We rent out ski equipment at several resorts and want to offer skiers with tired or weak knees a powered aid. We need a pneumatic knee exoskeleton: the left-leg unit first, worn over ski trousers and fed by our existing backpack.

1. Volume: 150 left units a year, each worn by many different skiers.
2. Assist: 45 N m of straightening torque, 54 N m at peak, from a relaxed stance (knee bent 15 to 20 degrees) to 60 degrees of further bend. It must carry an 11 kg load at the boot.
3. Speed: it must assist a knee that straightens at 300 degrees a second.
4. Travel: at least 10 degrees straighter than the relaxed stance and 85 degrees more bent. It must never overstretch the leg.
5. Safety: with power lost or a plug pulled, the knee must be free within half a second. Resistance may then reach 5 N m at 300 degrees a second. A fall that bends the knee under full assist must not burst anything.
6. Supply from the backpack: air at up to 2.5 bar by an 8 mm hose with a quick coupling; 24 V and CAN by a 6 mm cable with a four-pole M12 plug. The unit may draw 7 W.
7. Size: at most 80 mm wide beside the knee, and nothing more than 400 mm up the thigh from the knee joint.
8. Mass: 900 g without the backpack.
9. Fit: thighs of 500 to 620 mm round, over trousers. Pressure on the thigh should stay below 40 kPa in a turn.
10. Boot: it fastens to the rear cuff of our rental boots without tools or drilling. The cuff wall is 4 to 10 mm thick and its top edge lies about 275 mm below the knee joint. One pull with a gloved hand must free the boot.
11. Environment: snow, meltwater, falls, and down to -20 °C.

---

**What the leg feels**

I start at the boot. The coupling will sit about 364 mm below the knee, so 45 N m is 45 / 0.364 = 124 N, pushed horizontally. That covers the 11 kg (108 N). The thigh has to hold the other end. With a strap 288 mm above the knee and the front of the cuff pressing at about 166 mm, the strap pulls 124 × 530 / 122 = 540 N and the front pushes 540 + 124 = 664 N. These two forces, more than the knee itself, shape the cuff.

**Pushing the knee straight with air**

The obvious actuator is a cylinder on a crank. At 2.5 bar on a 50 mm crank, 45 N m needs 3,600 mm² at the best angle. At the ends of a 60 degree arc the lever falls to 0.87 of that, so the bore grows to 73 mm. With its walls that fills the 80 mm I am allowed, and its seals drag when the air is off.

A fabric bellows between two arms has no sliding seal and swings freely when vented. At its waist the bag is about 91 by 52 mm, centred 92 mm from the axis, so it sweeps 0.44 litre a radian. At 125 kPa that is 55 N m. The narrower ends, taken alone, give 41 to 45 N m. For the blown-up shape I estimate 47 N m near the stance, rising to 57 at 60 degrees, still to be tested.

The bag has separate layers. A bladder of polyurethane film on stretch knit holds the air, a woven nylon sleeve takes the tension, and a thin knitted cover goes over both. A smooth sleeve cut for the stance would go tight as the leg straightens further, so I pleat it like a camera's bellows and it has cloth to spare there. A bent tube under pressure also tries to bulge away from the knee. One nylon rib round the waist holds it, on two arms that turn about the knee axis. An elastic tether keeps the rib between the plates.

Each end of the sleeve is squeezed between an aluminium pressure plate outside and a nylon clamp plate inside. The pressure plates are 4 mm thick, pocketed down to a 0.8 mm face to save mass.

**The pivot and its stop**

The thigh arm ends in a fork and the shank arm in a hub, on a 12 mm aluminium pin in two 6801 bearings, 47 mm apart between centres. The boot lies 110 mm to the side, so its force adds a couple of 124 × 110 / 47 = 290 N on each bearing. With half of the pivot's own load, the worse bearing carries about 0.5 kN, against a static rating of about 0.9 kN.

The control lets the air off over the last 10 degrees. Should that fail, a rubber pad on the shank arm meets a notch in the thigh arm 10 degrees beyond the stance. With the notch at 15 degrees, a leg that stands bent by 15 would be straight when the pad touches, and the rubber's give would overstretch it. At 150 kPa the bag still gives about 54 N m at the stop. The pad's middle is 41 mm from the axis, so it takes 1.3 kN. With the bag's push I estimate 1.7 kN on the pivot, or 0.85 kN a bearing. That is within a tenth of its static rating, too close for an estimate: this load has to be worked out, and larger bearings chosen by it. Gussets, ties and stays in both arms are there for this case.

A magnet in the pin's end and a sensor board under the outer cap read the angle. Over both caps the joint is 72 mm wide.

**Valves on the leg, not in the backpack**

Valves in the backpack would save mass here, but the bag would then vent through a long hose with a bore narrower than 8 mm. I put a small milled manifold straight on the bag's port, inside the thigh arm. The fill valve has a 3 mm seat and is closed without current. The exhaust valve has a 7 mm seat and is open without current, so a pulled cable plug shuts the supply and empties the bag. The exhaust leaves through foam that can be changed from outside.

A fall can squeeze the trapped air faster than any control reacts. A mechanical relief valve with an 8 mm seat at the shank end therefore opens at 135 kPa.

**Getting round the thigh**

The arm is beside the leg, but the push belongs on the front. A hollow band leads round to a spine on the thigh's front, and the boot's force twists it by about 124 N × 0.55 m = 68 N m. A closed section 28 to 30 mm thick and about 90 to 105 mm high carries that at some 8 MPa in its outer wall of 1.6 to 2 mm. An open channel of the same wall would be far too soft in twist. The band slides over a tongue on the thigh arm and is held by two dowels 50 mm apart. The boot's force bends that joint with 124 N × 0.48 m = 59 N m. The band's rear edge bears on the arm's roof about 65 mm behind the front dowel, so that dowel takes about 59 / 0.065 = 910 N.

Behind the thigh, bare 50 mm webbing would press with 540 N / (50 × 170 mm) = 63 kPa. A 0.8 mm polycarbonate cuff, 120 mm high on 3 mm foam, brings the average to 26 kPa. A 0.5 mm sheet would give way beside the strap and press under it with up to 35 kPa, 9 above the average, and with 42 at peak torque. At 0.8 mm, the front plate's thickness, those 9 shrink to 9 × 0.5 / 0.8 = 6, even if the cuff's stiffness grows no faster than its thickness. In front, saddle ribs spread the 664 N over about 130 × 78 mm of a padded polycarbonate plate.

**Down to the boot**

The strut is a 36 × 10 mm aluminium tube with 0.8 mm walls, its deep side in the plane of the push. Where it leaves the shank arm it carries 124 N × 196 mm = 24 N m, or about 50 MPa in bending. It has one gentle bend of 400 mm radius. The tight curve behind the heel needs radii of 72 and 28 mm, which this tube will not take, so a printed nylon end makes it.

A polymer rod end lets the boot tilt 15 degrees and swivel 25 each way. A spring-wire clip holds the block on the boot's cuff, and a ball-lock pin with a red pull loop frees the rod end.

**Making and building 150 a year**

That volume does not justify injection moulds. The arms, band, spine, rib, strut end and boot block are sintered PA12, which allows hollow curved shapes if the powder can get out; hence the 10 mm holes in the bulkheads. Bearing seats are machined afterwards. Cloth, foam and polycarbonate are cut flat, the bladder is formed warm and welded, the knitted cover is shaped on a form and sewn, and the small metal parts are turned, milled, bent or cut by laser. Bearings, valves, transducer, buckle, rod end and release pin are bought.

The sleeve is sewn empty and the rib laced on. Bladder and clamp plates go in through a mouth that is sewn last from outside, so no needle comes near the film. Then come the cover, pressure plates, manifold, arms, pin, boards, cuff, straps and boot coupling. Hose and cable leave by the band's upper edge, and no wire crosses the knee. The caps and the band unscrew for service; a new bladder means unpicking the cover and the mouth.

**Check against the brief**

- Volume: the processes suit 150 a year; the hours of sewing and fitting are not costed. How long the folding film and sleeve last in hire has to be tested.
- Rated torque and boot load: to be tested; I estimate 47 N m or more up to 60 degrees.
- Peak of 54 N m: missed below about 45 degrees of bend. The stance needs 125 × 54 / 47 = 144 kPa: the relief valve must open near 155, with pivot bearings, stop, arms and sleeve sized for it.
- Speed: missed at full torque. The bag would need 0.4 × 5.2 × 2.25 = 4.7 litres of free air a second and the fill seat passes about 3. I expect 300 degrees a second up to half torque and 200 at full. The fill valve needs a 4 mm seat, for 3 × (4 / 3)² = 5.3 litres, balanced so that its coil need not grow, and passages to match. The manifold's galleries, at 4.2 mm, are hardly wider than that seat and would choke the flow, so the block has to be laid out anew. What the hose and its coupling lose at that flow is to be tested.
- Travel: reach met, 10 degrees straighter and 100 more bent. A leg standing at 15 degrees is still bent by 15 - 10 = 5 when the pad touches, which leaves the rubber 41 mm × 5 × π / 180 = 3.6 mm before the leg is straight. How far the stop's rubber gives under full pressure is to be tested.
- Freeing the knee: estimated at 0.2 s and 4 N m with the current off; to be tested, as is the relief valve in a fall. Missed if only the air plug is pulled, as the exhaust valve then keeps its current and the bag its air: the unit still needs a pressure switch at the inlet that cuts the valves' current.
- Supply: met by the 8 mm hose with its quick coupling and the 6 mm cable with its four-pole M12 plug. At full current the valves take 6.5 W and the electronics about 0.2 W. Coils at -20 °C draw nearly a fifth more, which would make 6.5 × 1.2 + 0.2 = 8 W. The leg board therefore pulls the valves in one by one, then halves each one's current, which leaves a quarter of its power. With the exhaust valve pulling in and the fill valve held, that is (4 + 2.5 / 4) × 1.2 + 0.2 = 5.8 W at most, so the 7 W are met. Whether half the current holds both valves at full pressure is to be tested.
- Size: met with the air off, 72 mm at the knee and 348 mm up the thigh. How far the blown-up bag swells sideways is to be tested.
- Mass: missed. My tally is about 1.045 kg; the rear cuff and the stout tongue are part of the price. I know no cheap way to shed 145 g, and the larger parts add more: would you accept that?
- Fit: the strap's loop is about 690 mm long. Even 7 mm of sheet and pad all round leave 690 - 2π × 7 = 646, enough for 620 and trousers. At 500 mm, cuff and front plate leave only 25 mm between them; to be tested.
- Thigh pressure: to be tested behind, where I expect 26 kPa on average and 29 to 32 under the strap itself, and a fifth more at peak torque, up to 38. Missed in front: seen from ahead the curved saddle is only 120 mm wide, so it presses with 664 N / (120 × 78 mm) = 71 kPa. The saddle must grow round the same centre to more than 800 N / 40 kPa = 20,000 mm² for peak torque, which adds mass; how evenly it then presses is to be tested. Even across the front plate's whole width, 143 mm as seen from ahead, that is 20,000 / 143 = 140 mm high and reaches below the plate's edge, so plate, pad and spine have to be laid out anew. The model has neither this saddle nor the larger fill valve, the inlet's pressure switch or the parts for the peak torque, and must not be released without them.
- Boot: the clip slides on without tools or drilling, and I estimate that it grips walls of 4 to 10 mm with 12 to 50 N. Whether that holds in a fall is to be tested, as is the gloved pull. The shank has one fixed length and its strut is glued in at both ends, so it won't suit much taller or shorter skiers. They need an adjustable strut, which isn't in the model yet: how far do the 275 mm vary among your skiers?
- Cold, snow and falls: seals, foam and drains are provided; to be tested at -20 °C.

design.py (build123d, millimetres) builds the pieces and their assembly, and ends with product, the parts list, where each made piece names the folder of its shop programs. Its other words: bodies: what moves as one, the first standing still; joins: how the copies of a body hold; joints: a tree, each at 0 in the pose drawn; holds_by: the pair that keeps a setting, or hand, or load; stops: copies that meet at the end of a range; couples: gears, screws, belts and cables; cables: drawn only; order: each copy with the way it comes from, and how far; show: about six seconds of the product at work; stands: false if it is held, hung or bolted down; along: threaded on before the wire is fixed; slings: cloth or cord fast to two bodies; in_place: wound, tied or threaded where it sits; yearly: how many are made in a year; spec: the ratings, loads, sizes and flows of such a product; turn: leaves its place by turning; drives: what moves each axis; tools: tool points with their payload. Part 1 of 3:

FILE: design.py
"""Pneumatic knee exoskeleton for skiers: the left leg unit.

A fabric bellows between two arms straightens the knee. The knee axis is y, the wearer faces -x and the leg lies toward +y.
Compressor, battery and computer are in a backpack of their own: hose and cable end at their plugs.
"""
import functools
import math

from build123d import *


# ---- skeleton; angles are measured round the knee axis, from the rear upward
KNEE_Z = 470
THIGH_ANGLE, SHANK_ANGLE = 50, -64
THIGH_LEAN = 12
LEG_Y = 110
KNEE_RANGE = (-10, 100)
NOSE_ANGLE, STOP_ANGLE = 172, 162  # the stop's face lies in a notch of the thigh arm's nose

# ---- pivot
CAP_D, CAP_FACE_D, CAP_RIM, CAP_HIGH, CAP_WALL = 75, 50, 3.5, 10, 1
CAP_SCREW_R, CAP_SCREW_ANGLE, CAP_SEAT, CAP_BOSS_D, CAP_PILOT = 25, -13, 8, 8, 1.2
GASKET_T, GASKET_ROOM = 2, 1.35  # foam, squeezed by a third
CHEEK_R, CHEEK_IN, CHEEK_OUT, CHEEK_WALL, CHEEK_WEB = 35, 17, 26, 1.8, 1.2
SWING_GAP = 0.5
BEARING_BORE, BEARING_D, BEARING_W, BEARING_LAND, BEARING_LIP_D = 12, 21, 5, 14.9, 19  # 6801
BEARING_SEAT = BEARING_D + 0.03  # the outer rings are bonded in
HUB_R, HUB_HALF, HUB_WALL, TIE_T, DRUM_HALF, DRUM_SPAN = 10, 12, 3.2, 4.2, 16.3, (31, 228)
DRUM_WALL, SPOKES = 1, {DRUM_SPAN[0] + 6: 1.3, 165: 1, DRUM_SPAN[1] - 5: 1}  # each spoke's angle and thickness
SPACER_D, SPACER_BORE, SPACER_CHAMFER = 14.8, 12.03, 0.3
PIN_D, PIN_HEAD, PIN_FLAT, PIN_FLAT_LONG = 11.98, 1.5, 0.6, 8
PIN_THREAD = (5, 4.2, 12, 16)  # thread, core, their depths
PIN_END, PIN_HOLLOW = CHEEK_OUT - 0.3, (5.5, 32)
MAGNET_D, MAGNET_H, MAGNET_SEAT = 6, 2.5, 6.1
SET_SCREW_ANGLE, SET_INSERT_R, SET_ACCESS = 197, 14, 7.5  # the insert and the iron's tip pass down this bore
STOP_PAD = (9, 24, 4)
STOP_R, STOP_HALF = 46, 13

# ---- arms: x runs along the pressure plate, z away from the bellows
PLATE_Z, PLATE_T = 14, 4
ARM_Z = PLATE_Z + PLATE_T
ARM_WALL, ARM_SKIN, SHANK_SKIN, ARM_FLOOR, SEAT_T = 2, 1.7, 1.5, {"thigh": 2.6, "shank": 1.8}, 4
SOCKET_WEB_X, SOCKET_WEB_Y = 106, 8.5
ARM_RAMP = {"thigh": 2, "shank": 4}  # the floor's rise toward the pivot
STAYS = {"thigh": (23, (32, 46), (33, 34)), "shank": (9, (29, 37), (38, 47))}  # y, then x from and to at the foot and at the head
# rows: z, nose x, nose half width, crease x, half width, end x
THIGH_WEDGE = [(ARM_Z, -24, 24, 37, 34, 144), (22, -24, 24, 37, 34, 144), (37, -24, 21, 35.5, 26.5, 142), (66, 29, 9.5, 33.5, 12, 132)]
SHANK_WEDGE = [(ARM_Z, 0, 23, 33, 34, 133), (22, 0, 23, 33, 34, 133), (50, 0, 15, 37.5, 17, 130), (64, 41, 6, 45, 8.5, 128)]
SHANK_RIDGE = ((40, 63.5), (154, 55.5))
SOCKET = [(100, 19, 56, 10.5), (133, 18.5, 56.5, 10), (138, 8.8, 56.3, 9.4), (154, 8.8, 55.5, 8.8), (172, 8.8, 50.4, 8.2)]  # x, z0, z1, half width
FLARE_X, FLARE = (127, 147), [(ARM_Z, 17), (33, 9)]  # the socket's sides flare into the arm's floor: from and to x; rows: z, half width at the root
ARM_TOP = THIGH_WEDGE[-1][0]
TONGUE_X, TONGUE_W, TONGUE_T, TONGUE_LONG, TONGUE_PLAY = 85.5, 81, 17, 24, 0.25
TONGUE_ROOT = (5.5, 1.8, 0.6, 5)  # its root is blended into the roof: ahead, aside, behind, high
SHELL_SCREWS, SHELL_SCREW_Z = (62, 112), 74.5
DOWEL_D, DOWEL_LONG, DOWEL_PLAY, DOWEL_BOSS_D = 6, 30, 0.3, 12  # threaded spacers in double shear take the shell's moment
ROOF_T, TONGUE_FRONT = 3.4, (30, 4.8, 3.6)  # the tongue's front part: length, side wall, front wall
HAUNCH = (38, 50, 58, 74, 11)  # it leads the tongue's pull down into the arm's sides: x where it begins, is full, falls off and ends; depth
ARM_BULKHEAD = (55.2, 1.3)  # it takes the tongue's side bending: x, thickness
VENT_X, VENT_Z, VENT_PITCH, VENT, VENT_WALL = 72, 36, 5, (20, 2.5), 1.3
SILENCER, SILENCER_LIP = (26, 20, 3), 1  # foam, tucked under a lip from outside, so that it can be changed; it also keeps the snow out
SILENCER_R = 8  # wide corners lead the wall's shear round the pocket's mouth
GRILLE_BAR, GRILLE_PITCH = 1.5, 8.5  # two bars across the pocket's mouth hold the foam against the exhaust
LEAD_ANGLE, LEAD_Y, LEAD_SLOT = 55, -21.7, (7.5, 4.5)  # the angle board's lead and its plug pass here

# ---- pressure and clamp plates, from the plate's inner end
PLATE_L, PLATE_W = 96, 66
PLATE_FACE, PLATE_RIM, PLATE_BAR, PLATE_BOSS, POCKET_R = 0.8, 1.2, 1.8, 6.4, 2.6  # pockets in the back leave a closed face toward the bellows
PLATE_OUTER_BAR, PLATE_SIDE_RIM = 3, 2  # bar and rim are wider round the largest pocket, where the pressure bends them most
PLATE_X = {"thigh": 40, "shank": 35.5}
ARM_SCREWS, PEGS, PEG_D = (12, 80.5), (5.5, 88), 4
CLAMP_X, CLAMP_L, CLAMP_W, CLAMP_R, CLAMP_T = 45, 75, 45, 8, 6
CLAMP_SKIN, CLAMP_LAND, CLAMP_RIB, CLAMP_EDGE_R, CLAMP_BOSS_D = 1, 2.2, 1, 2, 8
CLAMP_PITCH = (48, 35)
CLAMP_SCREWS = [(CLAMP_X + i * CLAMP_PITCH[0] / 2, j * CLAMP_PITCH[1] / 2) for i in (-1, 1) for j in (-1, 1)]
PORT_X, EAR_X, EAR_Y = 30, 45, 12.5
M3_CLEAR, M4_CLEAR = 3.4, 4.5

# ---- bellows
COVER_T, CLOTH, FILM = 0.25, 0.3, 0.25  # knitted cover, sleeve of woven 420 den nylon, bladder of polyurethane film on a stretch knit
SLEEVE_Z = PLATE_Z - COVER_T - CLOTH / 2
CLAMP_Z = PLATE_Z - COVER_T - CLOTH - CLAMP_T
SEAM_LAP, BINDING_W = 6, 20  # the cover's lap, and the tape that the sleeve's panels are both sewn to
# The sleeve is pleated like a camera's bellows, so that it has cloth to spare at the straight knee. Its folds fan out from the line where its two ends would meet.
# rows: angle of the fold, its inner and outer distance from the knee axis, half width at the outer one
CREST, TROUGH, WAIST = (41, 138, 16.5), (48, 122, 32), (47.1, 137, 24.5)
PLEATS = [(THIGH_ANGLE, 44, 131, 24), (41, 46, 121, 29), *[(35 - 4.7 * k, *(TROUGH if k % 2 else CREST)) for k in range(8)], (-4, *WAIST),
          *[(-10.5 - 5.5 * k, *(CREST if k % 2 else TROUGH)) for k in range(7)], (-49, 41, 133, 17), (-55, 44, 118, 28.5), (SHANK_ANGLE, 41, 125, 24)]
FAN_Y, PLEAT_R = 23, 1.5 * CLOTH  # half width where the folds would meet; radius of a fold
MOUTH_FOLD, MOUTH_LIP = 11, 7  # the gusset's ends stand out of this trough and are sewn together last
BLADDER_INSET, BLADDER_ROOM, BLADDER_R = 0.9, 7, 0.8  # inside the sleeve's sides, and inside its gusset; radius of its ridges
FIN_Y, FIN_W, FIN_GROOVE = -12.5, 4, (1.2, 4.3)  # the bladder's outward seam runs clear of both flanges, in a groove of each clamp plate
# outlines: from, to, half width at the ends, bow of the sides, corner radius at each end. The sides bow as the blown-up sleeve does, which eases the corners
RIB_OPENING, RIB_OUTSIDE = (46.7, 137.5, 26.2, 5, 4, 4.5), (37.4, 145, 30.6, 4.6, 13, 16)
RIB_ANGLE, RIB_SHARE = -3.5, 0.47  # the rib takes this share of the knee's turn
RIB_T, RIB_NECK, EYE_R, EYE_T, EYE_PLAY, TETHER_R = (8.5, 11), 8, 13, 4.4, 0.3, 40
COVER_HUB_R, ARM_SLIT = 36.2, (10, 5.8)  # the rib's arms lie in a slit that is open to the seam: width, pitch of its punch
COVER_SQUARE = (5, 3.8)  # of its section: toward the pivot, and away from it
# rows: angle, offset from the axis, to, half width
COVER = [(THIGH_ANGLE, PLATE_Z, 141, 32.5), (47, 10.5, 142, 33.5), (41.5, 4, 132, 34.5), (38, 0, 151, 35), (31, 0, 146, 35.5), (12, 0, 141, 36), (RIB_ANGLE, 0, 149.5, 36),
         (-18, 0, 141.5, 36), (-28, 0, 142.5, 36), (-37, 0, 140, 36), (-48, 0, 142.5, 35), (-52.5, -4, 137, 35), (-56, -7, 127, 34.5), (-60.5, -11, 129, 33.5), (SHANK_ANGLE, -PLATE_Z, 132, 32.5)]
FOLDS = [((28, 42), (88, 49)), ((31, 27), (74, 14)), ((28, -32), (72, -57)), ((21, -58), (56, -98)), ((21, -65), (41, -97))]  # x, z of each fold's ends
FOLD_DEEP, FOLD_WIDE = 2, 3.5
PORT_D, PORT_BORE, PORT_FLANGE, PORT_LONG, PORT_HOLE = 11.9, 8, (22, 1), 16, 12
SEAL_CORD, SEAL_GROOVE, PORT_SEAL_Z = 1, (0.7, 1.5), 13.5  # O-rings of the port and of the valves' noses; groove: depth, width
RELIEF_SEAT, RELIEF_LONG, RELIEF_VENT = 8, 26, (12, 66)  # the vent leads from the shank arm's hollow into the pivot's drum: diameter, angle

MANIFOLD_HEAD_R, MANIFOLD_END, MANIFOLD_W, MANIFOLD_H, MANIFOLD_R, MANIFOLD_BLEND = 9, 42.5, 13.4, 27, 2, 5.2
EAR_W, EAR_ROOT_R, FOOT_END, FOOT_POCKET, SENSOR_ROOM = 7, 3.5, 27, 3.5, 13
GALLERY_D, LOW_GALLERY, HIGH_GALLERY, WINDOW_D = 4.2, 7.5, 17, 5
# cartridges with a pitch of 1: x, thread, reamed bore of the nose, seat, coil's diameter and height
VALVES = {"exhaust": (0, 14, PORT_HOLE, 7, 19, 15), "fill": (18, 10, 6.5, 3, 15, 17)}
VALVE_STEP, NOSE_SEAL_Z, NOSE_END, NOSE_FLOOR, NOSE_PLAY, THREAD_LONG, THREAD_DEEP = 14.5, 12, 10, 6.5, 0.1, 5.5, 7
FILL_BOSS_D, SHOULDER_SEAL = 16, (12.6, 0.75)  # the fill valve's shoulder squeezes an O-ring in a recess: diameter, depth
SEAL_LEAD = (0.4, 30)  # each O-ring enters its bore by a cone: width, angle
INLET_X, INLET_THREAD, INLET_CORE, INLET_H = 32.5, 9.728, 8.8, 17  # G1/8

# ---- boards
BOARD_T, BOARD_CORNER, BOARD_HOLE, BOARD_PILOT = 1.2, 2, 2.4, 1.7
LEG_BOARD, LEG_BOARD_AT = (58, 36), (90, -3, 111)
LEG_BOARD_HOLES = [(-25.5, 14.5), (25.5, 14.5), (-14, -14.5)]
LEG_PLUGS = {"exhaust": -18.5, "fill": -11, "pressure": -2.8, "pack": -12.3, "angle": 0}  # along their edges
ANGLE_BOARD_D, ANGLE_BOARD_Y, ANGLE_POST_R = 39, -30.3, 16

# ---- thigh shell, in the thigh's frame: z runs up the thigh
SHELL_T = 24
SHELL_EDGE_WALL = 2.4
BULKHEADS, BULKHEAD_T, POWDER_D = (15, 45, 75), 1.2, 10  # they keep the bend's section square
SHELL_BEVEL, SHELL_BACK_BEVEL, SHELL_EDGE_R, SHELL_SEAM = (9, 6), 2, 3, 0.6
SHELL_BEND_X, SHELL_BEND_R = -74, 38
# sections: lower edge, upper edge, thickness, outer wall, back wall, gussets in the back corners. The band swells toward the leg as its twist grows
SHELL_BASE = (37, 132, SHELL_T, 1.5, 1.6, 10)
SHELL_BEND = {0: (90.5, 196.5, 28, 1.6, 2.2, 14.5), 15: (99.5, 203, 29, 1.7, 2.5, 16), 30: (109, 209, 30, 1.8, 2.6, 17), 45: (118.5, 214.5, 30, 1.9, 2.6, 17),
              60: (127, 219, 30, 1.9, 2.6, 15.5), 75: (133.5, 222.5, 29.5, 2, 2.5, 12), 90: (137.5, 225, 29, 2, 2.4, 8)}
SHELL_END = (139, 226, 29)
SCARF_Y, SCARF_LONG, SCARF_LIP, SCARF_WALL = 50, 18, 1, 2.2  # shell and spine are bonded in a taper all round the band's full section
DOUBLER, DOUBLER_AT, DOUBLER_HOLE = (28, 20, 1.5), (67.5, 78.5), 6.1  # bonded plates lead the front dowel's pull into the shell's walls
SPINE_HALF, SPINE_BLEND = 31.5, 18
SPINE = [(120, 17, -103, -105), (125, 28, -115, -121), (136, SPINE_HALF, -125, -134), (230, SPINE_HALF, -125, -134), (314, SPINE_HALF, -116, -126), (330, 28, -109, -114),
         (335, 17, -103, -105)]  # z, half width, side x, ridge x
SPINE_SCREWS, SPINE_WALL, SPINE_PAD = (152, 240, 322), 1.2, 7
SPINE_SIDE_WALL, SPINE_DIAPHRAGM = (318, 2.4), 225  # the side that meets the band is closed, and thicker: up to this z, thickness
SPINE_LINING = (138, 272, 1.9)  # so are front and back in that half: from, to, thickness
SADDLE_Z, SADDLE_ARC, SADDLE_X, SADDLE_T, SADDLE_SKIN = (124, 143, 162, 181, 200), 65, -109, 1.7, 1  # ribs spread the push on the thigh over the plate's width
DRAIN_D, DRAIN_AT = 4, (-101.8, 12)
HOSE_D, CABLE_D, HOSE_AT, CABLE_AT, OUTLET_Y = 8, 6, 45, 59, 3
GROMMET_HOLE, BUSHING_HOLE, JACKET_END = 10.5, 11, 6.4
FRONT_X, FRONT_R, FRONT_T, FRONT_Z = -99, 95, 0.8, (112, 342)
FRONT_HALF, FRONT_CORNER = (81, 86), (20, 40)
FRONT_SLOT = (69.5, 62, 4, 62)  # x, y, width, length
PAD_T, PAD_INSET, PAD_HOLE = 6, 5, 10
# windows, as from, to and width: the plate's lie behind the spine, the pad's above the part that presses on the thigh
FRONT_WINDOWS, PAD_WINDOWS = [(163, 229, 52), (251, 311, 52)], [(218, 312, 120)]
CUFF_WRAP, CUFF_T, CUFF_H, CUFF_CORNER, CUFF_PAD_T = 196, 0.8, 120, 25, 3  # the rear cuff lies under all of the upper strap's curve, and a little beyond
CUFF_HOLE, CUFF_HOLE_PITCH, CUFF_HOLE_COUNT = 16, (24, 27), (12, 4)

# ---- straps
STRAP_W, STRAP_T, ANCHOR_W, LAYER_GAP = 60, 1, 25, 0.1
BAR_D, LOOP_PITCH, KEEPER_ANGLE = 4, 13, 36
UPPER_STRAP_Z, UPPER_STRAP_W, STRAP_WRAP, STRAP_SIDE, STRAP_CORNER, STRAP_TAIL, STRAP_LAP = 288, 50, 63, 82, 30, 30, 20  # wrap and lap are angles
BUCKLE_BAR, BUCKLE_JAW, BUCKLE_PITCH, BUCKLE_MOUTH, BUCKLE_T, BUCKLE_RAIL = 8, 5, 50, 37, 10, 4  # side-release buckle for 50 mm webbing
STRAP_BAR, STRAP_SLOT = (101, 29), 3  # the spine's two bars that the upper strap pulls on: ahead of the plate's axis, and aside
# At its lower end, where it is bent most, each bar's crest runs out in a round hole in a pad: ahead of the bar, below the strap's middle, radius
SLOT_RELIEF, ROOT_PAD = (6.9, 25.5, 5), (3.5, 27.5, 12.5)
ROOT_PAD_T = 10  # that pad is thicker on the band's side
HANG_LEAN = 5.7
ANCHOR_LONG, ANCHOR_STEP = 258, (34, 46, 12)  # the S-bend: angle, length, radius
ANCHOR_HOLES = (10, 60)  # below the S-bend: they shorten the lower strap for a thinner thigh
TAPE = (105, 50, 1.5)

# ---- strut and boot coupling
STRUT_W, STRUT_T, STRUT_WALL, STRUT_R = 36, 10, 0.8, 4
STRUT_START, STRUT_Z, STRUT_SCREW, STRUT_PILOT = 138, 29.6, 18, 2.3
STRUT_BENDS = [(59, 25, 12, 400), (92, 0, 0, 0)]  # feed, turn, bend, radius
HEEL_BENDS = [(2, 120, 28, 72), (10, -105, 95, 28), (2, 0, 0, 0)]  # no tube takes these curves, so they belong to the strut end
HEEL_W, HEEL_T, HEEL_R = 39, 15, 6.5
HEEL_CHAMBER, HEEL_PITCH, HEEL_SKIN = (9.4, 10.6, 3.4), 12, 1.6
HEEL_SOCKET, HEEL_LIP = 26, 0.9  # the socket for the tube
HEEL_SEAM = (18, 0.8, 0.4)  # beyond the last curve: distance, width, depth
GLUE_GAP, LEAD_IN = 0.1, 0.6
BALL_AT, LINK_LEAN, BLOCK_SWIVEL = (149, LEG_Y, -364), 6, 17
ROD_END_LONG, ROD_END_BORE, BALL_D, BALL_W = 30, 6, 12.7, 9  # rod end ISO 12240-4 size 6
LINK_BOSS_D, LINK_SEAT = 16, 36.5
LANYARD_D, LANYARD_LUG = 1.5, (38, 0, -10)  # the release pin is tied to this eye
STRUT_END = [(62, 0, 37, 13.5), (59, 20, 35, 13), (56.5, 28, 27, 11), (55.5, 31, 14, 8)]  # from the ball: x, y, height, thickness
BLOCK = [(7.5, 10), (30, 92), (30, 111), (26, 115)]  # half width, z
BLOCK_T, BLOCK_WALL, BLOCK_BEVEL, BLOCK_FOOT = 22, 1.1, 3, 32  # hollow, with a lid at the back
BUTTON_Z, BUTTON_D, BUTTON_HEAD, BUTTON_CHAMFER, BUTTON_SHANK, BUTTON_LONG = 93, 16, 1.2, 0.3, 7, 17
SOCKET_D, SOCKET_NOSE_D, SOCKET_FLANGE_D, SOCKET_BORE, SOCKET_RECESS = 10, 8.6, 13, 6.1, 7.5
LOCK_GRIP, LOCK_PLAY = 20, 0.4  # ball-lock pin 6 x 20
PULL_EYE, PULL_D, PULL_TAB = -11, 3.5, (144, LEG_Y, -KNEE_Z)
# two rails bear on the boot, clear of the rod end; their shoulders catch under its power strap
BOOT_RAIL, BOOT_RAIL_T = [(-7, 10), (-14, 10), (-16.5, 13), (-23.2, 52), (-18, 52)], 3.5
CLIP_D, CLIP_Z, CLIP_Y, CLIP_END, CLIP_THREAD = 3, 103, 6, 35, 8
CLIP_SHANK, CLIP_LEG, CLIP_ANGLE, CLIP_R = 60, 49, 108, 15
CLIP_TIP, CLIP_FLARE = 10, (35, 8)  # the tip flares from a gap of 2 to a mouth of 12: length; angle, radius
CLIP_BENDS = [(CLIP_SHANK, 0, CLIP_ANGLE, CLIP_R), (CLIP_LEG, 180, *CLIP_FLARE), (CLIP_TIP, 90, 180, CLIP_Y), (CLIP_TIP, -90, *CLIP_FLARE), (CLIP_LEG, 180, CLIP_ANGLE, CLIP_R),
              (CLIP_SHANK, 0, 0, 0)]
CLIP_PLAY, CLIP_LEDGE = 0.1, (8, 16, 3)


def sin(angle):
    return math.sin(math.radians(angle))


def cos(angle):
    return math.cos(math.radians(angle))


def polar(r, angle):
    return r * cos(angle), r * sin(angle)


def radial(angle, offset=0):
    """The plane along the knee axis at that angle, moved sideways by offset."""
    return Plane((-offset * sin(angle), 0, offset * cos(angle)), (cos(angle), 0, sin(angle)), (-sin(angle), 0, cos(angle)))


def across(y):
    """The plane square to the knee axis at y; it faces -y."""
    return Plane.XZ.offset(-y)


def turned(profile):
    """The half section of a round piece, from its (radius, z) corners."""
    return Face(Wire.make_polygon([(r, 0, z) for r, z in profile]))


def bore(place, d, depth):
    """A round hole that runs from place along its -z."""
    return Solid.make_cylinder(d / 2, depth, Plane(place * Pos(0, 0, -depth)))


def along_its_chord(part, frame):
    """A curved piece in the frame in which it takes the least room in the powder bed."""
    with BuildPart() as laid:
        add(part.moved(frame.inverse()))
    return laid.part


def tapped_hole(d, core, thread_deep, core_deep):
    return CounterBoreHole(core / 2, d / 2, thread_deep, core_deep)


KNEE = Pos(0, 0, KNEE_Z)
ARM = {"thigh": radial(THIGH_ANGLE).location, "shank": radial(SHANK_ANGLE).location * Rot(180, 0, 0)}
THIGH = Rot(0, THIGH_LEAN, 0)
LINK = Pos(BALL_AT) * Rot(0, LINK_LEAN, 0)
AIR_PLUG, CABLE_PLUG = Pos(108, 10, 198) * Rot(0, 108, 0), Pos(108, 10, 215) * Rot(0, 108, 0)
TO_LEG, TO_OUTSIDE = Rot(-90, 0, 0), Rot(90, 0, 0)  # these lay a piece's z along +y and -y


# ================================================================ arms and pivot
def wedge(rows, wall=0):
    """An arm's plan at each height: a nose toward the pivot, straight sides and a round end; with wall, the room inside."""
    plans = []
    for z, nose, nose_half, crease, half, end in rows:
        nose, crease, end, nose_half, half = nose + 2.2 * wall, crease + 2.2 * wall, end - 1.1 * wall, nose_half - 1.1 * wall, half - 1.15 * wall
        with BuildSketch(Plane.XY.offset(z)) as plan:
            with BuildLine():
                Polyline((end - half, -half), (crease, -half), (nose, -nose_half), (nose, nose_half), (crease, half), (end - half, half))
                ThreePointArc((end - half, half), (end, 0), (end - half, -half))
            make_face()
            fillet(plan.vertices().group_by(Axis.X)[0], 2)
        plans.append(plan.sketch)
    return plans


def arm_room(rows, skin, floor, roof, ramp):
    """The hollow of an arm, between its floor, the pivot and the line roof; the floor rises toward the pivot."""
    low = ARM_Z + floor
    with BuildPart() as room:
        loft(wedge(rows, skin), ruled=True)
        with BuildSketch(Plane.XZ):
            Polygon((-9, low + ramp), (28, low + ramp), (44, low), (roof[1][0], low), roof[1], roof[0], (-9, roof[0][1]), align=None)
        extrude(amount=PLATE_W, both=True, mode=Mode.INTERSECT)
        Cylinder(CHEEK_R + SWING_GAP + ARM_WALL, 2 * PLATE_W, rotation=(90, 0, 0), mode=Mode.SUBTRACT)
        with Locations([(0, side * (CHEEK_OUT - 1.8 + CAP_HIGH), 0) for side in (1, -1)]):
            Cylinder(CAP_D / 2 + ARM_WALL, 2 * CAP_HIGH, rotation=(90, 0, 0), mode=Mode.SUBTRACT)
    return room.part


def stays(y, foot, head):
    """Two stays across an arm's hollow tie its floor to the skin above, where the pivot pulls on it when the stop bears."""
    with BuildPart() as pair:
        with BuildSketch(across(y), across(-y)):
            Polygon((foot[0], ARM_Z), (foot[1], ARM_Z), (head[1], ARM_TOP), (head[0], ARM_TOP), align=None)
        extrude(amount=ARM_SKIN / 2, both=True)
    return pair.part


def arm_foot(x0):
    """The seats for the two screws, and the pegs that locate the pressure plate."""
    with BuildPart() as foot:
        with BuildSketch(Plane.XY.offset(ARM_Z)):
            with Locations([(x0 + x, 0) for x in ARM_SCREWS]):
                Circle(4.2)
        extrude(amount=SEAT_T)
        with BuildSketch(Plane.XY.offset(ARM_Z)):
            with Locations([(x0 + x, 0) for x in PEGS]):
                Circle(PEG_D / 2 - 0.15)
        extrude(amount=-3)
        chamfer(foot.edges().group_by(Axis.Z)[0], 0.5)
    return foot.part


def sector(r, start, end):
    with BuildSketch(Plane.XZ) as s:
        with BuildLine():
            Polyline(polar(r, start), (0, 0), polar(r, end))
            ThreePointArc(polar(r, start), polar(r, (start + end) / 2), polar(r, end))
        make_face()
    return s.sketch


CAP_SCREWS = [polar(CAP_SCREW_R, CAP_SCREW_ANGLE - THIGH_ANGLE + turn) for turn in (0, 180)]
ANGLE_POSTS = [polar(ANGLE_POST_R, LEAD_ANGLE + turn) for turn in (90, 270)]
LEG_BOARD_PLACE = Pos(LEG_BOARD_AT) * TO_LEG
LEAD_PLANE = radial(LEAD_ANGLE - 90)
SIDE_FOOT, SIDE_TOP = (Vector(VENT_X, half - 1.15 * ARM_SKIN, z) for z, *_, half, _ in THIGH_WEDGE[1::2])
SILENCER_SEAT = Plane(SIDE_FOOT + (SIDE_TOP - SIDE_FOOT) * ((VENT_Z - SIDE_FOOT.Z) / (SIDE_TOP - SIDE_FOOT).Z), (1, 0, 0), Vector(1, 0, 0).cross(SIDE_TOP - SIDE_FOOT)).location


def silencer_outline(grow=0):
    with BuildSketch() as outline:
        RectangleRounded(SILENCER[0] + 2 * grow, SILENCER[1] + 2 * grow, SILENCER_R + grow)
    return outline.sketch


def cheek_disc():
    """One side of the fork, toward -y: a ribbed disc round the bearing seat."""
    with BuildPart() as cheek:
        with BuildSketch(across(-CHEEK_IN)):
            Circle(CHEEK_R)
        extrude(amount=CHEEK_OUT - CHEEK_IN)
        with BuildSketch(across(-CHEEK_OUT)):
            Circle(CHEEK_R - CHEEK_WALL)
            Circle(BEARING_D / 2 + 2.6, mode=Mode.SUBTRACT)
            with PolarLocations(CAP_SCREW_R - 1, 6, CAP_SCREW_ANGLE - THIGH_ANGLE + 30):
                Rectangle(22, 1.6, mode=Mode.SUBTRACT)
            with PolarLocations(CAP_SCREW_R - 1, 2, CAP_SCREW_ANGLE - THIGH_ANGLE + 90, 120):
                Rectangle(22, 6, mode=Mode.SUBTRACT)
            with Locations(CAP_SCREWS):
                Circle(CAP_BOSS_D / 2 + 1.4, mode=Mode.SUBTRACT)
        extrude(amount=CHEEK_IN + CHEEK_WEB - CHEEK_OUT, mode=Mode.SUBTRACT)
        with Locations(across(-CHEEK_OUT)):
            CounterBoreHole(BEARING_LIP_D / 2, BEARING_SEAT / 2, BEARING_W, CHEEK_OUT)
            with Locations(CAP_SCREWS):
                CounterBoreHole(2, CAP_BOSS_D / 2 + 0.15, CAP_PILOT, 7)
        chamfer([e for e in cheek.faces().sort_by(Axis.Y)[0:3].edges().filter_by(GeomType.CIRCLE) if abs(e.radius - BEARING_SEAT / 2) < 0.01], 0.4)
    return cheek.part


def tongue_section(height, flare=0, grow=0):
    """The tongue's outline at that height over the roof, with that share of its root's blend."""
    ahead, aside, behind = (size * flare + grow for size in TONGUE_ROOT[:3])
    with BuildSketch(Plane.XY.offset(ARM_TOP + height)) as section:
        with Locations((TONGUE_X + (behind - ahead) / 2, 0)):
            SlotOverall(TONGUE_W + ahead + behind, TONGUE_T + 2 * aside)
    return section.sketch


def haunch():
    """A vault under the roof where the tongue's front stands on it, and the bulkhead under the vault."""
    *places, depth = HAUNCH
    slot, side, roof = TONGUE_T / 2 - TONGUE_FRONT[1], THIGH_WEDGE[2][4] - 5, ARM_TOP - ROOF_T
    with BuildPart() as vault:
        for x, drop in zip(places, (0.1, depth, depth, 0.1)):
            with BuildSketch(Plane.YZ.offset(x)):
                Polygon((0, ARM_TOP), (0, roof - drop / 6), (slot, roof - drop / 6), (side, roof - 1.3 * drop), (side, ARM_TOP), align=None)
                mirror(about=Plane.YZ)
        loft(ruled=True)
        with BuildSketch(Plane.YZ.offset(ARM_BULKHEAD[0])):
            Rectangle(2 * PLATE_W, ARM_TOP, align=(Align.CENTER, Align.MIN))
            with Locations((0, ARM_TOP / 2)):
                Circle(POWDER_D / 2 + 1, mode=Mode.SUBTRACT)
        extrude(amount=ARM_BULKHEAD[1])
    return vault.part


def make_thigh_arm():
    x0 = PLATE_X["thigh"]
    with BuildPart() as arm:
        loft(wedge(THIGH_WEDGE), ruled=True)
        for angle, half in ((NOSE_ANGLE, PLATE_W), (STOP_ANGLE, STOP_HALF + SWING_GAP)):
            extrude(sector(2 * CAP_D, angle - THIGH_ANGLE, 200), amount=half, both=True, mode=Mode.SUBTRACT)
        add(arm_room(THIGH_WEDGE, ARM_SKIN, ARM_FLOOR["thigh"], ((0, ARM_TOP - ROOF_T), (150, ARM_TOP - ROOF_T)), ARM_RAMP["thigh"]) - haunch() - stays(*STAYS["thigh"]), mode=Mode.SUBTRACT)
        # fork
        Cylinder(CHEEK_R + SWING_GAP, 2 * CHEEK_IN, rotation=(90, 0, 0), mode=Mode.SUBTRACT)
        Cylinder(CHEEK_R - 1, 2 * CHEEK_OUT, rotation=(90, 0, 0), mode=Mode.SUBTRACT)
        with Locations((0, CHEEK_OUT + CAP_HIGH, 0), (0, -CHEEK_OUT - CAP_HIGH, 0)):
            Cylinder(CAP_D / 2 + 0.3, 2 * CAP_HIGH, rotation=(90, 0, 0), mode=Mode.SUBTRACT)
        cheek = cheek_disc()
        add([cheek, cheek.mirror(Plane.XZ)])
        # two gussets hold the floor to the cheeks when the stop bears
        with BuildSketch(across(-CHEEK_IN), across(CHEEK_OUT)):
            Polygon((x0 - 0.5, ARM_Z + 1), (x0 - 0.5, ARM_Z - 1), (CHEEK_R - 1, PLATE_Z + 0.3), polar(CHEEK_R - 1, 23), polar(CHEEK_R - 1, 34), align=None)
        extrude(amount=CHEEK_OUT - CHEEK_IN)
        # posts of the angle board, and the way of its lead
        with BuildSketch(across(-CHEEK_IN - CHEEK_WEB)):
            with Locations(ANGLE_POSTS):
                Circle(2.8)
        extrude(amount=-ANGLE_BOARD_Y - CHEEK_IN - CHEEK_WEB)
        with Locations(across(ANGLE_BOARD_Y)):
            with Locations(ANGLE_POSTS):
                Hole(BOARD_PILOT / 2, 7)
        with BuildSketch(LEAD_PLANE.offset(CHEEK_R - 4)):
            with Locations((0, LEAD_Y)):
                SlotOverall(*LEAD_SLOT)
        extrude(amount=12, mode=Mode.SUBTRACT)
        # tongue for the shell; a web ties its walls together from the bulkhead to the front dowel
        extrude(tongue_section(0), amount=TONGUE_LONG)
        loft([tongue_section(TONGUE_ROOT[-1] * up, flare) for up, flare in ((0, 1), (0.28, 0.3), (1, 0))])
        chamfer(arm.faces().sort_by(Axis.Z)[-1].edges(), LEAD_IN)
        front, (long, side_wall, front_wall) = TONGUE_X - TONGUE_W / 2, TONGUE_FRONT
        with BuildSketch(Plane.XY.offset(ARM_TOP - ROOF_T - HAUNCH[-1] / 5)):
            for start, end, wall in ((front + front_wall, ARM_BULKHEAD[0], side_wall), (SHELL_SCREWS[0] + 3, front + long + TONGUE_T, side_wall), (front + long, front + TONGUE_W - ARM_WALL, ARM_WALL)):
                with Locations(((start + end) / 2, 0)):
                    RectangleRounded(end - start, TONGUE_T - 2 * wall, min(end - start, TONGUE_T - 2 * wall) / 2 - 0.1)
        extrude(amount=2 * TONGUE_LONG, mode=Mode.SUBTRACT)
        with Locations((SHELL_SCREWS[0] - 1, 0, SHELL_SCREW_Z)):
            Box(TONGUE_T, TONGUE_T - 2 * side_wall, TONGUE_LONG, align=(Align.CENTER, Align.CENTER, Align.MIN), mode=Mode.SUBTRACT)
        with BuildSketch(Plane.XZ):
            with Locations([(x, SHELL_SCREW_Z) for x in SHELL_SCREWS]):
                Circle(DOWEL_D / 2 + 2)
        extrude(amount=TONGUE_T / 2 - 1, both=True)
        with Locations(across(-TONGUE_T / 2)):
            with Locations([(x, SHELL_SCREW_Z) for x in SHELL_SCREWS]):
                Hole((DOWEL_D + DOWEL_PLAY) / 2, TONGUE_T)
        # tray and posts of the leg board
        posts = [(LEG_BOARD_AT[0] + x, LEG_BOARD_AT[2] - y) for x, y in LEG_BOARD_HOLES]
        with BuildSketch(across(-TONGUE_T / 2)):
            root = ARM_TOP + TONGUE_LONG - 1
            Polygon((posts[0][0] - 4, root), (posts[1][0] - 1, root), (posts[1][0] + 3.5, posts[1][1] - 2), (posts[1][0] + 3.5, posts[1][1] + 4),
                    (posts[2][0] + 4, posts[2][1] + 4), (posts[2][0] - 4, posts[2][1] + 4), (posts[0][0] - 4, posts[0][1] + 4), align=None)
            Polygon((posts[0][0] + 5, root + 5), (posts[1][0] - 12, root + 5), (posts[2][0] + 1.5, posts[2][1] - 7), align=None, mode=Mode.SUBTRACT)
        extrude(amount=-ARM_WALL)
        with BuildSketch(across(-TONGUE_T / 2)):
            with Locations(posts):
                Circle(2.8)
        extrude(amount=-TONGUE_T / 2 - LEG_BOARD_AT[1])
        with Locations(across(LEG_BOARD_AT[1])):
            with Locations(posts):
                Hole(BOARD_PILOT / 2, 6)
        # the floor's window for the valve block and the clamp screws' heads
        with BuildSketch(Plane.XY.offset(ARM_Z)):
            with Locations((x0 + sum(ARM_SCREWS) / 2, 0)):
                RectangleRounded(ARM_SCREWS[1] - ARM_SCREWS[0] - 9, CLAMP_PITCH[1] + 7.4, 6)
        extrude(amount=ARM_FLOOR["thigh"], mode=Mode.SUBTRACT)
        add(arm_foot(x0))
        with Locations([(x0 + x, 0, ARM_Z) for x in ARM_SCREWS]):
            Hole(M3_CLEAR / 2, SEAT_T)
        # the exhaust's vents on the leg's side lie in the floor of a pocket for the silencer, which is open to the outside
        for start, deep, grow, mode in ((-0.5, SILENCER[2] + VENT_WALL + 0.5, VENT_WALL, Mode.ADD), (0, SILENCER[2], 0.1, Mode.SUBTRACT)):
            with BuildSketch(Plane(SILENCER_SEAT).offset(start)):
                add(silencer_outline(grow))
            extrude(amount=deep, mode=mode)
        with BuildSketch(Plane(SILENCER_SEAT)):
            add(silencer_outline(-SILENCER_LIP))
            with GridLocations(GRILLE_PITCH, 0, 2, 1):
                Rectangle(GRILLE_BAR, SILENCER[1], mode=Mode.SUBTRACT)
        extrude(amount=-2 * ARM_SKIN, mode=Mode.SUBTRACT)
        with BuildSketch(Plane(SILENCER_SEAT).offset(SILENCER[2])):
            with GridLocations(0, VENT_PITCH, 1, 3):
                SlotOverall(*VENT)
        extrude(amount=VENT_WALL, mode=Mode.SUBTRACT)
    return arm.part


PAD_PLANE = radial(SHANK_ANGLE - STOP_ANGLE + KNEE_RANGE[0], -STOP_PAD[2])
SET_SCREW_PLANE = radial(SHANK_ANGLE - SET_SCREW_ANGLE - 90)


def make_shank_arm():
    x0 = PLATE_X["shank"]
    (xa, za), (xb, zb) = SHANK_RIDGE
    with BuildPart() as arm:
        loft(wedge(SHANK_WEDGE), ruled=True)
        for x, z0, z1, half in SOCKET:
            with BuildSketch(Plane.YZ.offset(x)):
                with Locations((0, (z0 + z1) / 2)):
                    RectangleRounded(2 * half, z1 - z0, 5)
        loft(ruled=True)
        (root, tip), tip_half = FLARE_X, SOCKET[-1][3]
        for z, half in FLARE:
            with BuildSketch(Plane.XY.offset(z)):
                Polygon((root, -half), (tip, -tip_half), (tip, tip_half), (root, half), align=None)
        loft(ruled=True)
        with BuildSketch(Plane.XZ):
            Polygon((xa - 5, za), (xa, za), (xb, zb + 0.2), (xb, za + 5), (xa - 5, za + 5), align=None)
        extrude(amount=PLATE_W, both=True, mode=Mode.SUBTRACT)
        # two webs carry the socket's sides on into the hollow
        webs = [Pos(SOCKET_WEB_X, side * SOCKET_WEB_Y) * Box(PLATE_L, ARM_SKIN, 4 * za, align=(Align.MIN, Align.CENTER, Align.CENTER), mode=Mode.PRIVATE) for side in (1, -1)]
        add(arm_room(SHANK_WEDGE, SHANK_SKIN, ARM_FLOOR["shank"], ((xa, za - ARM_WALL), (xb, zb - ROOF_T)), ARM_RAMP["shank"]) - webs - stays(*STAYS["shank"]), mode=Mode.SUBTRACT)
        # stop block
        with BuildSketch(Plane.XZ):
            face = [PAD_PLANE.from_local_coords((r, 0, 0)) for r in (STOP_R, CHEEK_R - 1)]
            Polygon((1, CHEEK_R - 1), (1, SHANK_WEDGE[2][0]), *[(p.X, p.Z) for p in face], align=None)
        extrude(amount=STOP_HALF, both=True)
        # room for the fork and the caps
        for r, y in ((CHEEK_R + SWING_GAP, DRUM_HALF), (CAP_D / 2 + SWING_GAP, CHEEK_OUT - SWING_GAP)):
            with Locations((0, y + CAP_HIGH, 0), (0, -y - CAP_HIGH, 0)):
                Cylinder(r, 2 * CAP_HIGH, rotation=(90, 0, 0), mode=Mode.SUBTRACT)
        with BuildSketch(across(-DRUM_HALF), across(CHEEK_OUT + SWING_GAP)):
            Rectangle(CHEEK_R, 2 * (CHEEK_R + SWING_GAP), rotation=SHANK_ANGLE - THIGH_ANGLE - 90, align=(Align.MIN, Align.CENTER))
        extrude(amount=CHEEK_OUT + SWING_GAP - DRUM_HALF, mode=Mode.SUBTRACT)
        # the drum closes the front of the joint; two walls and three spokes carry the hub
        extrude(sector(CHEEK_R, *DRUM_SPAN), amount=DRUM_HALF, both=True)
        Cylinder(CHEEK_R - DRUM_WALL, 2 * CHEEK_OUT, rotation=(90, 0, 0), mode=Mode.SUBTRACT)
        drum_r = CHEEK_R - DRUM_WALL / 2
        tie = [polar(HUB_R - 1, -50), (x0 - 4, PLATE_Z + 0.5), (x0 - 0.5, ARM_Z - 1), (x0 - 0.5, ARM_Z + 1), polar(drum_r, DRUM_SPAN[0] + 8), (0, 0)]  # it holds the floor when the stop bears
        with BuildSketch(across(HUB_HALF), across(HUB_WALL - HUB_HALF)):
            add(sector(drum_r, DRUM_SPAN[0] + 4, SHANK_ANGLE - SET_SCREW_ANGLE + 385).moved(Plane.XZ.location.inverse()))
        extrude(amount=HUB_WALL)
        with BuildSketch(across(HUB_HALF), across(TIE_T - HUB_HALF)):
            Polygon(*tie, align=None)
        extrude(amount=TIE_T)
        with BuildSketch(Plane.XZ):
            Circle(HUB_R)
            for angle, thickness in SPOKES.items():
                Rectangle(drum_r, thickness, rotation=angle, align=(Align.MIN, Align.CENTER))
        extrude(amount=HUB_HALF, both=True)
        with BuildSketch(SET_SCREW_PLANE):
            Circle(SET_ACCESS / 2 + 1.5)
        extrude(amount=drum_r)
        for d, depth in ((SET_ACCESS, 0), (5, 6.5), (M4_CLEAR, SET_INSERT_R)):
            add(bore(SET_SCREW_PLANE.location * Pos(0, 0, STOP_R + 10), d, STOP_R + 10 - SET_INSERT_R + depth), mode=Mode.SUBTRACT)
        Cylinder(BEARING_BORE / 2, 2 * CHEEK_OUT, rotation=(90, 0, 0), mode=Mode.SUBTRACT)
        chamfer([e for e in arm.edges().filter_by(GeomType.CIRCLE) if abs(e.radius - BEARING_BORE / 2) < 0.01 and abs(e.arc_center.Y) > HUB_HALF - 0.01], 0.5)
        # seat of the strut, with a hollow behind its floor, and its screw on the leg's side
        with BuildSketch(Plane.YZ.offset(STRUT_START - ARM_WALL)):
            with Locations((0, (STRUT_Z + za) / 2 - 7)):
                RectangleRounded(STRUT_T + 2, STRUT_W - 10, STRUT_R)
        extrude(amount=-STRUT_T - 2, mode=Mode.SUBTRACT)
        with BuildSketch(Plane.YZ.offset(STRUT_START)):
            with Locations((0, STRUT_Z)):
                RectangleRounded(STRUT_T + 2 * GLUE_GAP, STRUT_W + 2 * GLUE_GAP, STRUT_R + GLUE_GAP)
        extrude(amount=STRUT_W, mode=Mode.SUBTRACT)
        for depth, grow in ((LEAD_IN + GLUE_GAP, 0), (0, LEAD_IN + GLUE_GAP)):
            with BuildSketch(Plane.YZ.offset(SOCKET[-1][0] - depth)):
                with Locations((0, STRUT_Z)):
                    RectangleRounded(STRUT_T + 2 * grow, STRUT_W + 2 * grow, STRUT_R + grow)
        loft(mode=Mode.SUBTRACT)
        with Locations(Pos(STRUT_START + STRUT_SCREW, -SOCKET[0][3], STRUT_Z) * TO_OUTSIDE):
            CounterBoreHole(1.6, 3.2, SOCKET[0][3] - STRUT_T / 2 - 2.5, SOCKET[0][3])
        # in the floor: room for the relief valve and the clamp screws' heads, which also lets the powder out; tunnels down to the arm's screws
        with BuildSketch(Plane.XY.offset(ARM_Z)):
            with Locations([(x0 + x, y) for x, y in CLAMP_SCREWS]):
                Circle(4.5)
            with Locations((x0 + PORT_X, 0)):
                Circle(PORT_D / 2 + 0.8)
        extrude(amount=ARM_FLOOR["shank"], mode=Mode.SUBTRACT)
        add(bore(radial(RELIEF_VENT[1] - 90).location * Pos(0, 0, CHEEK_R + 6), RELIEF_VENT[0], 10), mode=Mode.SUBTRACT)
        add(arm_foot(x0))
        for x in ARM_SCREWS:
            with Locations((x0 + x, 0, ARM_Z + SEAT_T)):
                Cylinder(4.2, za + (zb - za) * (x0 + x - xa) / (xb - xa) - 1 - ARM_Z - SEAT_T, align=(Align.CENTER, Align.CENTER, Align.MIN))
                Cylinder(3.1, za, align=(Align.CENTER, Align.CENTER, Align.MIN), mode=Mode.SUBTRACT)
                Hole(M3_CLEAR / 2, SEAT_T)
    return arm.part


def make_pivot_cap():
    r, face = CAP_D / 2, CAP_FACE_D / 2
    with BuildPart() as cap:
        revolve(turned([(0, CAP_HIGH), (face, CAP_HIGH), (r, CAP_RIM), (r, 0), (CHEEK_R + 0.2, 0), (CHEEK_R + 0.2, GASKET_ROOM), (CHEEK_R - CHEEK_WALL, GASKET_ROOM),
                        (CHEEK_R - CHEEK_WALL, GASKET_ROOM + CAP_WALL), (r - 1.3, GASKET_ROOM + CAP_WALL), (r - 1.3, CAP_RIM - 0.5), (face - 0.3, CAP_HIGH - CAP_WALL), (0, CAP_HIGH - CAP_WALL)]), Axis.Z)
        fillet([e for e in cap.edges().filter_by(GeomType.CIRCLE) if e.radius > r - 0.1], 0.8)
        with BuildSketch(Plane.XY.offset(-CAP_PILOT)):
            with PolarLocations(CAP_SCREW_R, 2):
                Circle(CAP_BOSS_D / 2)
        extrude(amount=CAP_PILOT + CAP_SEAT - 0.6)
        with BuildSketch(Plane.XY.offset(CAP_SEAT - 1)):
            with PolarLocations(CAP_SCREW_R - 1, 2):
                Circle(CAP_BOSS_D / 2 - 0.2)
        extrude(amount=CAP_HIGH - CAP_SEAT + 0.3)
        with Locations((0, 0, CAP_HIGH)):
            with PolarLocations(CAP_SCREW_R, 2):
                CounterBoreHole(M3_CLEAR / 2, 3.05, CAP_HIGH - CAP_SEAT, 2 * CAP_HIGH)
    return cap.part


def make_cap_gasket():
    with BuildPart() as gasket:
        with BuildSketch():
            Circle(CHEEK_R)
            Circle(CHEEK_R - CHEEK_WALL, mode=Mode.SUBTRACT)
        extrude(amount=GASKET_T)
    return gasket.part


PIN_LONG = CHEEK_OUT + PIN_END
PIN_PROFILE = [(PIN_D / 2 - 0.5, PIN_LONG), (PIN_D / 2, PIN_LONG - 0.5), (PIN_D / 2, 0), (SPACER_D / 2, 0), (SPACER_D / 2, -PIN_HEAD)]


def make_knee_pin():
    with BuildPart() as pin:
        revolve(turned([(0, PIN_LONG), *PIN_PROFILE, (0, -PIN_HEAD)]), Axis.Z)
        with Locations((0, 0, PIN_LONG)):
            tapped_hole(*PIN_THREAD)
        with Locations((0, 0, -PIN_HEAD)):
            Hole(MAGNET_SEAT / 2, MAGNET_H)
            Hole(PIN_HOLLOW[0] / 2, PIN_HOLLOW[1])
        with Locations((PIN_D - PIN_FLAT, 0, CHEEK_OUT)):
            Box(PIN_D, PIN_D, PIN_FLAT_LONG, mode=Mode.SUBTRACT)
    return pin.part


SPACER_LONG = CHEEK_OUT - BEARING_W - HUB_HALF


def make_pin_spacer():
    with BuildPart() as spacer:
        with BuildSketch():
            Circle(SPACER_D / 2)
            Circle(SPACER_BORE / 2, mode=Mode.SUBTRACT)
        extrude(amount=SPACER_LONG)
        chamfer(spacer.edges().filter_by(GeomType.CIRCLE).sort_by(SortBy.RADIUS)[2:], SPACER_CHAMFER)
    return spacer.part


def make_stop_pad():
    with BuildPart() as pad:
        with BuildSketch():
            RectangleRounded(*STOP_PAD[:2], 1.5)
        extrude(amount=STOP_PAD[2])
    return pad.part


# ================================================================ bellows
def stations(rows, step, radius=127):
    """Rows at even steps along that radius round the knee, on curves that pass through the given ones and never overshoot them."""
    gaps = [abs(math.radians(b[0] - a[0]) * radius + b[1] - a[1]) for a, b in zip(rows, rows[1:])]
    rates = [[(v - u) / h for u, v in zip(a, b)] for a, b, h in zip(rows, rows[1:], gaps)]
    slopes = [rates[0], *([2 * p * q / (p + q) if p * q > 0 else 0 for p, q in zip(a, b)] for a, b in zip(rates, rates[1:])), rates[-1]]
    count, out = round(sum(gaps) / step), []
    for i in range(count + 1):
        s, k = i * sum(gaps) / count, 0
        while k < len(gaps) - 1 and s > gaps[k]:
            s, k = s - gaps[k], k + 1
        t, h = s / gaps[k], gaps[k]
        out.append([(1 + 2 * t) * (1 - t) ** 2 * a + t * (1 - t) ** 2 * h * p + t * t * (3 - 2 * t) * b + t * t * (t - 1) * h * q
                    for a, b, p, q in zip(rows[k], rows[k + 1], slopes[k], slopes[k + 1])])
    return out

def fold_depth(point):
    """How far the cover's folds press it in at this point."""
    depth = 0
    for start, end in FOLDS:
        along, p = Vector(end) - Vector(start), Vector(point.X, point.Z) - Vector(start)
        t = min(max(p.dot(along) / along.length ** 2, 0), 1)
        depth += FOLD_DEEP * (1 - t ** 3) * math.exp(-((p - along * t).length / FOLD_WIDE) ** 2)
    return depth


def arch(angle, offset, start, end, half, rim, count=24):
    """The cover's section in a radial plane, from y = rim over the leg's side and back."""
    full = COVER_SQUARE
    first = math.degrees(math.atan2(rim / half, (1 - abs(rim / half) ** full[1]) ** (1 / full[1])))
    last = 180 - math.degrees(math.atan2(rim / half, (1 - abs(rim / half) ** full[0]) ** (1 / full[0])))

    def point(k):
        c, s = polar(1, first + (last - first) * k / count)
        r = (abs(c) ** full[c > 0] + abs(s) ** full[c > 0]) ** (-1 / full[c > 0])
        p = radial(angle, offset).from_local_coords(((start + end) / 2 + (end - start) / 2 * r * c, half * r * s))
        return p - Vector(0, fold_depth(p) * (r * s) ** 3, 0)

    ways = [(point(k + 0.01) - point(k - 0.01)) * 50 for k in (0, count)]
    return Edge.make_spline([point(k) for k in range(count + 1)], ways, parameters=list(range(count + 1)), scale=False)


@functools.cache
def cover_form(wall, rim=0, step=4.5):
    """The part of the bellows that lies toward the leg from y = rim, that far inside the cover's face."""
    rows = stations([(a, off, math.sqrt(COVER_HUB_R ** 2 - off ** 2), *sizes) for a, off, *sizes in COVER], step)
    for _ in range(2):
        rows = [[2 * a - b for a, b in zip(*rows[:2])], *rows, [2 * b - a for a, b in zip(*rows[-2:])]]
    neighbours = list(zip([rows[0], *rows], [*rows[1:], rows[-1]]))
    steep = [[math.hypot(1, (b[k] - a[k]) / (2 * step * share)) for k, share in ((2, 0.4), (3, 1), (4, 0.7))] for a, b in neighbours]
    arches = [arch(a, off, s0 + wall * i, s1 - wall * j, half - wall * k, rim) for (a, off, s0, s1, half), (i, j, k) in zip(rows, steep)]
    body = Solid.make_loft([Wire([a, Edge.make_line(a @ 1, a @ 0)]) for a in arches])
    return body.split(radial(THIGH_ANGLE, PLATE_Z - wall), Keep.BOTTOM).split(radial(SHANK_ANGLE, wall - PLATE_Z), Keep.TOP)


def end_holes(z, screws=True):
    """The holes in the bellows' ends, as (place, diameter): for the air port, the relief valve and the clamp screws."""
    holes = [(PORT_X, 0, PORT_HOLE), *[(x, y, M3_CLEAR) for x, y in CLAMP_SCREWS if screws]]
    return [(ARM[arm] * Pos(PLATE_X[arm] + x, y, z), d) for arm in ARM for x, y, d in holes]


def punches(holes):
    return [bore(place * Pos(0, 0, 2), d, 4) for place, d in holes]


COVER_HOLES = [*end_holes(PLATE_Z), *[(radial(RIB_ANGLE).location * Pos(COVER_HUB_R + 0.3, (k - 2.5) * ARM_SLIT[1], 0) * Rot(0, -90, 0), ARM_SLIT[0]) for k in range(6)]]


def seam_face(form):
    return form.faces().sort_by(Axis.Y)[0]


def cover_half(lapped):
    """The half that lies toward the leg; lapped: its edge steps out and reaches over the other half."""
    with BuildPart() as half:
        add(cover_form(0))
        add(cover_form(COVER_T, -COVER_T), mode=Mode.SUBTRACT)
        if lapped:
            extrude(seam_face(cover_form(-COVER_T)) - seam_face(cover_form(COVER_T / 2)), amount=COVER_T, dir=(0, 1, 0))
            extrude(seam_face(cover_form(-COVER_T)) - seam_face(cover_form(0)), amount=SEAM_LAP, dir=(0, -1, 0))
        for punch in punches(COVER_HOLES):
            add(punch, mode=Mode.SUBTRACT)
    return half.part


def make_inner_cover_half():
    return cover_half(False)


def make_outer_cover_half():
    return mirror(cover_half(True), Plane.XZ)


def folds(shift=0):
    """The inner and the outer end of each fold in the sleeve's side toward the leg, both moved by shift toward the fold's middle."""
    x, z = polar(-SLEEVE_Z / sin((THIGH_ANGLE - SHANK_ANGLE) / 2), (THIGH_ANGLE + SHANK_ANGLE) / 2)
    apex, ends = Vector(x, FAN_Y, z), []
    for angle, start, end, half in PLEATS:
        along = x * cos(angle) + z * sin(angle)
        near, far = (math.sqrt(along ** 2 - x ** 2 - z ** 2 + r ** 2) - along for r in (start, end))
        line = Vector(cos(angle), (half - FAN_Y) / far, sin(angle))
        ends.append((apex + line * (near + shift), apex + line * (far - shift)))
    return ends


def sleeve_plan(shift=0):
    """The corners of the sleeve as seen along the knee axis: down the outer wall and up the inner one."""
    inner, outer = zip(*folds(shift))
    return [Vector(p.X, p.Z) for p in (*outer, *reversed(inner))]


@functools.cache
def pleated(inset, ridge_r=0):
    """All that lies between the sleeve's two pleated sides, that far inside the middle of their cloth; it reaches past the gusset all round. With ridge_r its folds are rounded."""
    lines = folds(-CREST[0] + 8)
    normals = [(b - a).cross(c - a).normalized() for (a, b), (c, _) in zip(lines, lines[1:])]
    mitres = [(m + n) * (inset / (1 + m.dot(n))) for m, n in zip([normals[0], *normals], [*normals, normals[-1]])]
    lines = [[p - mitre for p in line] for line, mitre in zip(lines, mitres)]
    lines[0], lines[-1] = ([p + (p - q) / 5 for p, q in zip(lines[i], lines[j])] for i, j in ((0, 1), (-1, -2)))
    frames = [[a, b, Vector(b.X, -b.Y, b.Z), Vector(a.X, -a.Y, a.Z)] for a, b in lines]
    facets = [[a[k - 1], a[k], b[k], b[k - 1]] for a, b in zip(frames, frames[1:]) for k in range(4)]
    with BuildPart() as room:
        add(Solid(Shell([Face(Wire.make_polygon(corners)) for corners in (frames[0], *facets, frames[-1])])))
        with BuildSketch(Plane.XZ):
            Circle(CREST[1] + 4)
            Circle(CREST[0] - 4, mode=Mode.SUBTRACT)
        extrude(amount=PLATE_W, both=True, mode=Mode.INTERSECT)
        for first, radius in ((1, ridge_r - inset), (2, PLEAT_R + inset)) if ridge_r else ():
            axes = [Axis((a.X, side * a.Y, a.Z), (b.X - a.X, side * (b.Y - a.Y), b.Z - a.Z)) for a, b in lines[first:-1:2] for side in (1, -1)]
            fillet([edge for axis in axes for edge in room.edges().filter_by(axis) if (edge @ 0 - axis.position).cross(axis.direction).length < 0.01], radius)
    return room.part


def plan_outline(inset=0, rounded=False, shift=0):
    with BuildSketch(Plane.XZ) as outline:
        Polygon(*sleeve_plan(shift), align=None)
        if rounded:
            fillet(outline.vertices(), PLEAT_R)
        if inset:
            offset(amount=-inset, kind=Kind.INTERSECTION)
    return outline.sketch


def sleeve_room(inset, rounded=False):
    with BuildPart() as room:
        extrude(plan_outline(inset, rounded), amount=PLATE_W, both=True)
        add(pleated(inset, PLEAT_R if rounded else 0), mode=Mode.INTERSECT)
    return room.part


def cut_back(z):
    """Trims the part that is being built where it lies more than z off the axis at either end."""
    for arm in ARM.values():
        split(bisect_by=Plane(arm).offset(z), keep=Keep.BOTTOM)


def make_inner_sleeve_half():
    """A flat sector of cloth, folded like a fan."""
    with BuildPart() as side:
        extrude(plan_outline(rounded=True), amount=PLATE_W, dir=(0, 1, 0))
        add(pleated(-CLOTH / 2, PLEAT_R), mode=Mode.INTERSECT)
        add(pleated(CLOTH / 2, PLEAT_R), mode=Mode.SUBTRACT)
    return side.part


def make_outer_sleeve_half():
    return mirror(make_inner_sleeve_half(), Plane.XZ)


def gusset_corners():
    """The gusset's way from one lip of the mouth round the sleeve to the other."""
    corners, angle = sleeve_plan(), PLEATS[MOUTH_FOLD][0]
    root, lip, aside = corners[MOUTH_FOLD], Vector(polar(MOUTH_LIP, angle)), Vector(polar(1, angle - 90))
    ring = [*corners[MOUTH_FOLD + 1:], *corners[:MOUTH_FOLD]]
    first, last = (root + (p - root) * (CLOTH / 2 / abs((p - root).dot(aside))) for p in (ring[0], ring[-1]))
    return [first + lip, first, *ring, last, last + lip]


def make_sleeve_gusset():
    """One flat strip: outer wall, both ends and inner wall."""
    with BuildPart() as gusset:
        with BuildSketch(Plane.XZ):
            with BuildLine():
                FilletPolyline(*gusset_corners(), radius=PLEAT_R)
            trace(line_width=CLOTH)
        extrude(amount=PLATE_W, both=True)
        add(pleated(CLOTH / 2, PLEAT_R), mode=Mode.INTERSECT)
        add(punches(end_holes(SLEEVE_Z)), mode=Mode.SUBTRACT)
    return gusset.part


def make_inner_seam_tape():
    """It lies inside the corner between the gusset and the side toward the leg, half on each."""
    with BuildPart() as middle:
        extrude(plan_outline(shift=BINDING_W / 2), amount=PLATE_W, both=True)
        cut_back(SLEEVE_Z - BINDING_W / 2)
    with BuildPart() as tape:
        add(sleeve_room(CLOTH / 2, True))
        for spare in (Pos(0, -BINDING_W / 2) * pleated(0), middle.part, sleeve_room(1.5 * CLOTH), *punches(end_holes(SLEEVE_Z))):
            add(spare, mode=Mode.SUBTRACT)
    return tape.part


def make_outer_seam_tape():
    return mirror(make_inner_seam_tape(), Plane.XZ)


def bladder_room(wall):
    """What lies that far inside the bladder's face."""
    with BuildPart() as room:
        extrude(plan_outline(wall, True, BLADDER_ROOM), amount=PLATE_W, both=True)
        add(pleated(BLADDER_INSET + wall, BLADDER_INSET + BLADDER_R), mode=Mode.INTERSECT)
        cut_back(CLAMP_Z - wall)
    return room.part


def fin(side):
    """The flat flange of one half, with all that it rings; side: 1 toward the leg, -1 away from it."""
    with BuildPart() as flange:
        extrude(plan_outline(shift=BLADDER_INSET).moved(Pos(0, FIN_Y)), amount=FILM, dir=(0, side, 0))
        cut_back(CLAMP_Z + FIN_W)
    return flange.part


def bladder_half(side):
    """A tray of formed film with a flange all round; the two flanges are welded between flat jaws."""
    with BuildPart() as half:
        add(bladder_room(0))
        split(bisect_by=across(FIN_Y), keep=Keep.BOTTOM if side > 0 else Keep.TOP)
        add(fin(side))
        add(bladder_room(FILM), mode=Mode.SUBTRACT)
        for punch in punches(end_holes(CLAMP_Z, screws=False)) if side > 0 else ():
            add(punch, mode=Mode.SUBTRACT)
    return half.part


def make_inner_bladder_half():
    return bladder_half(1)


def make_outer_bladder_half():
    return bladder_half(-1)


def barrel(start, end, half, bow, *corners):
    """Two straight ends between two sides that bow outward."""
    with BuildSketch() as outline:
        with BuildLine():
            for side in (1, -1):
                ThreePointArc((start, side * half), ((start + end) / 2, side * (half + bow)), (end, side * half))
            for x in (start, end):
                Line((x, -half), (x, half))
        make_face()
        for group, radius in zip((0, -1), corners):
            fillet(outline.vertices().group_by(Axis.X)[group], radius)
    return outline.sketch
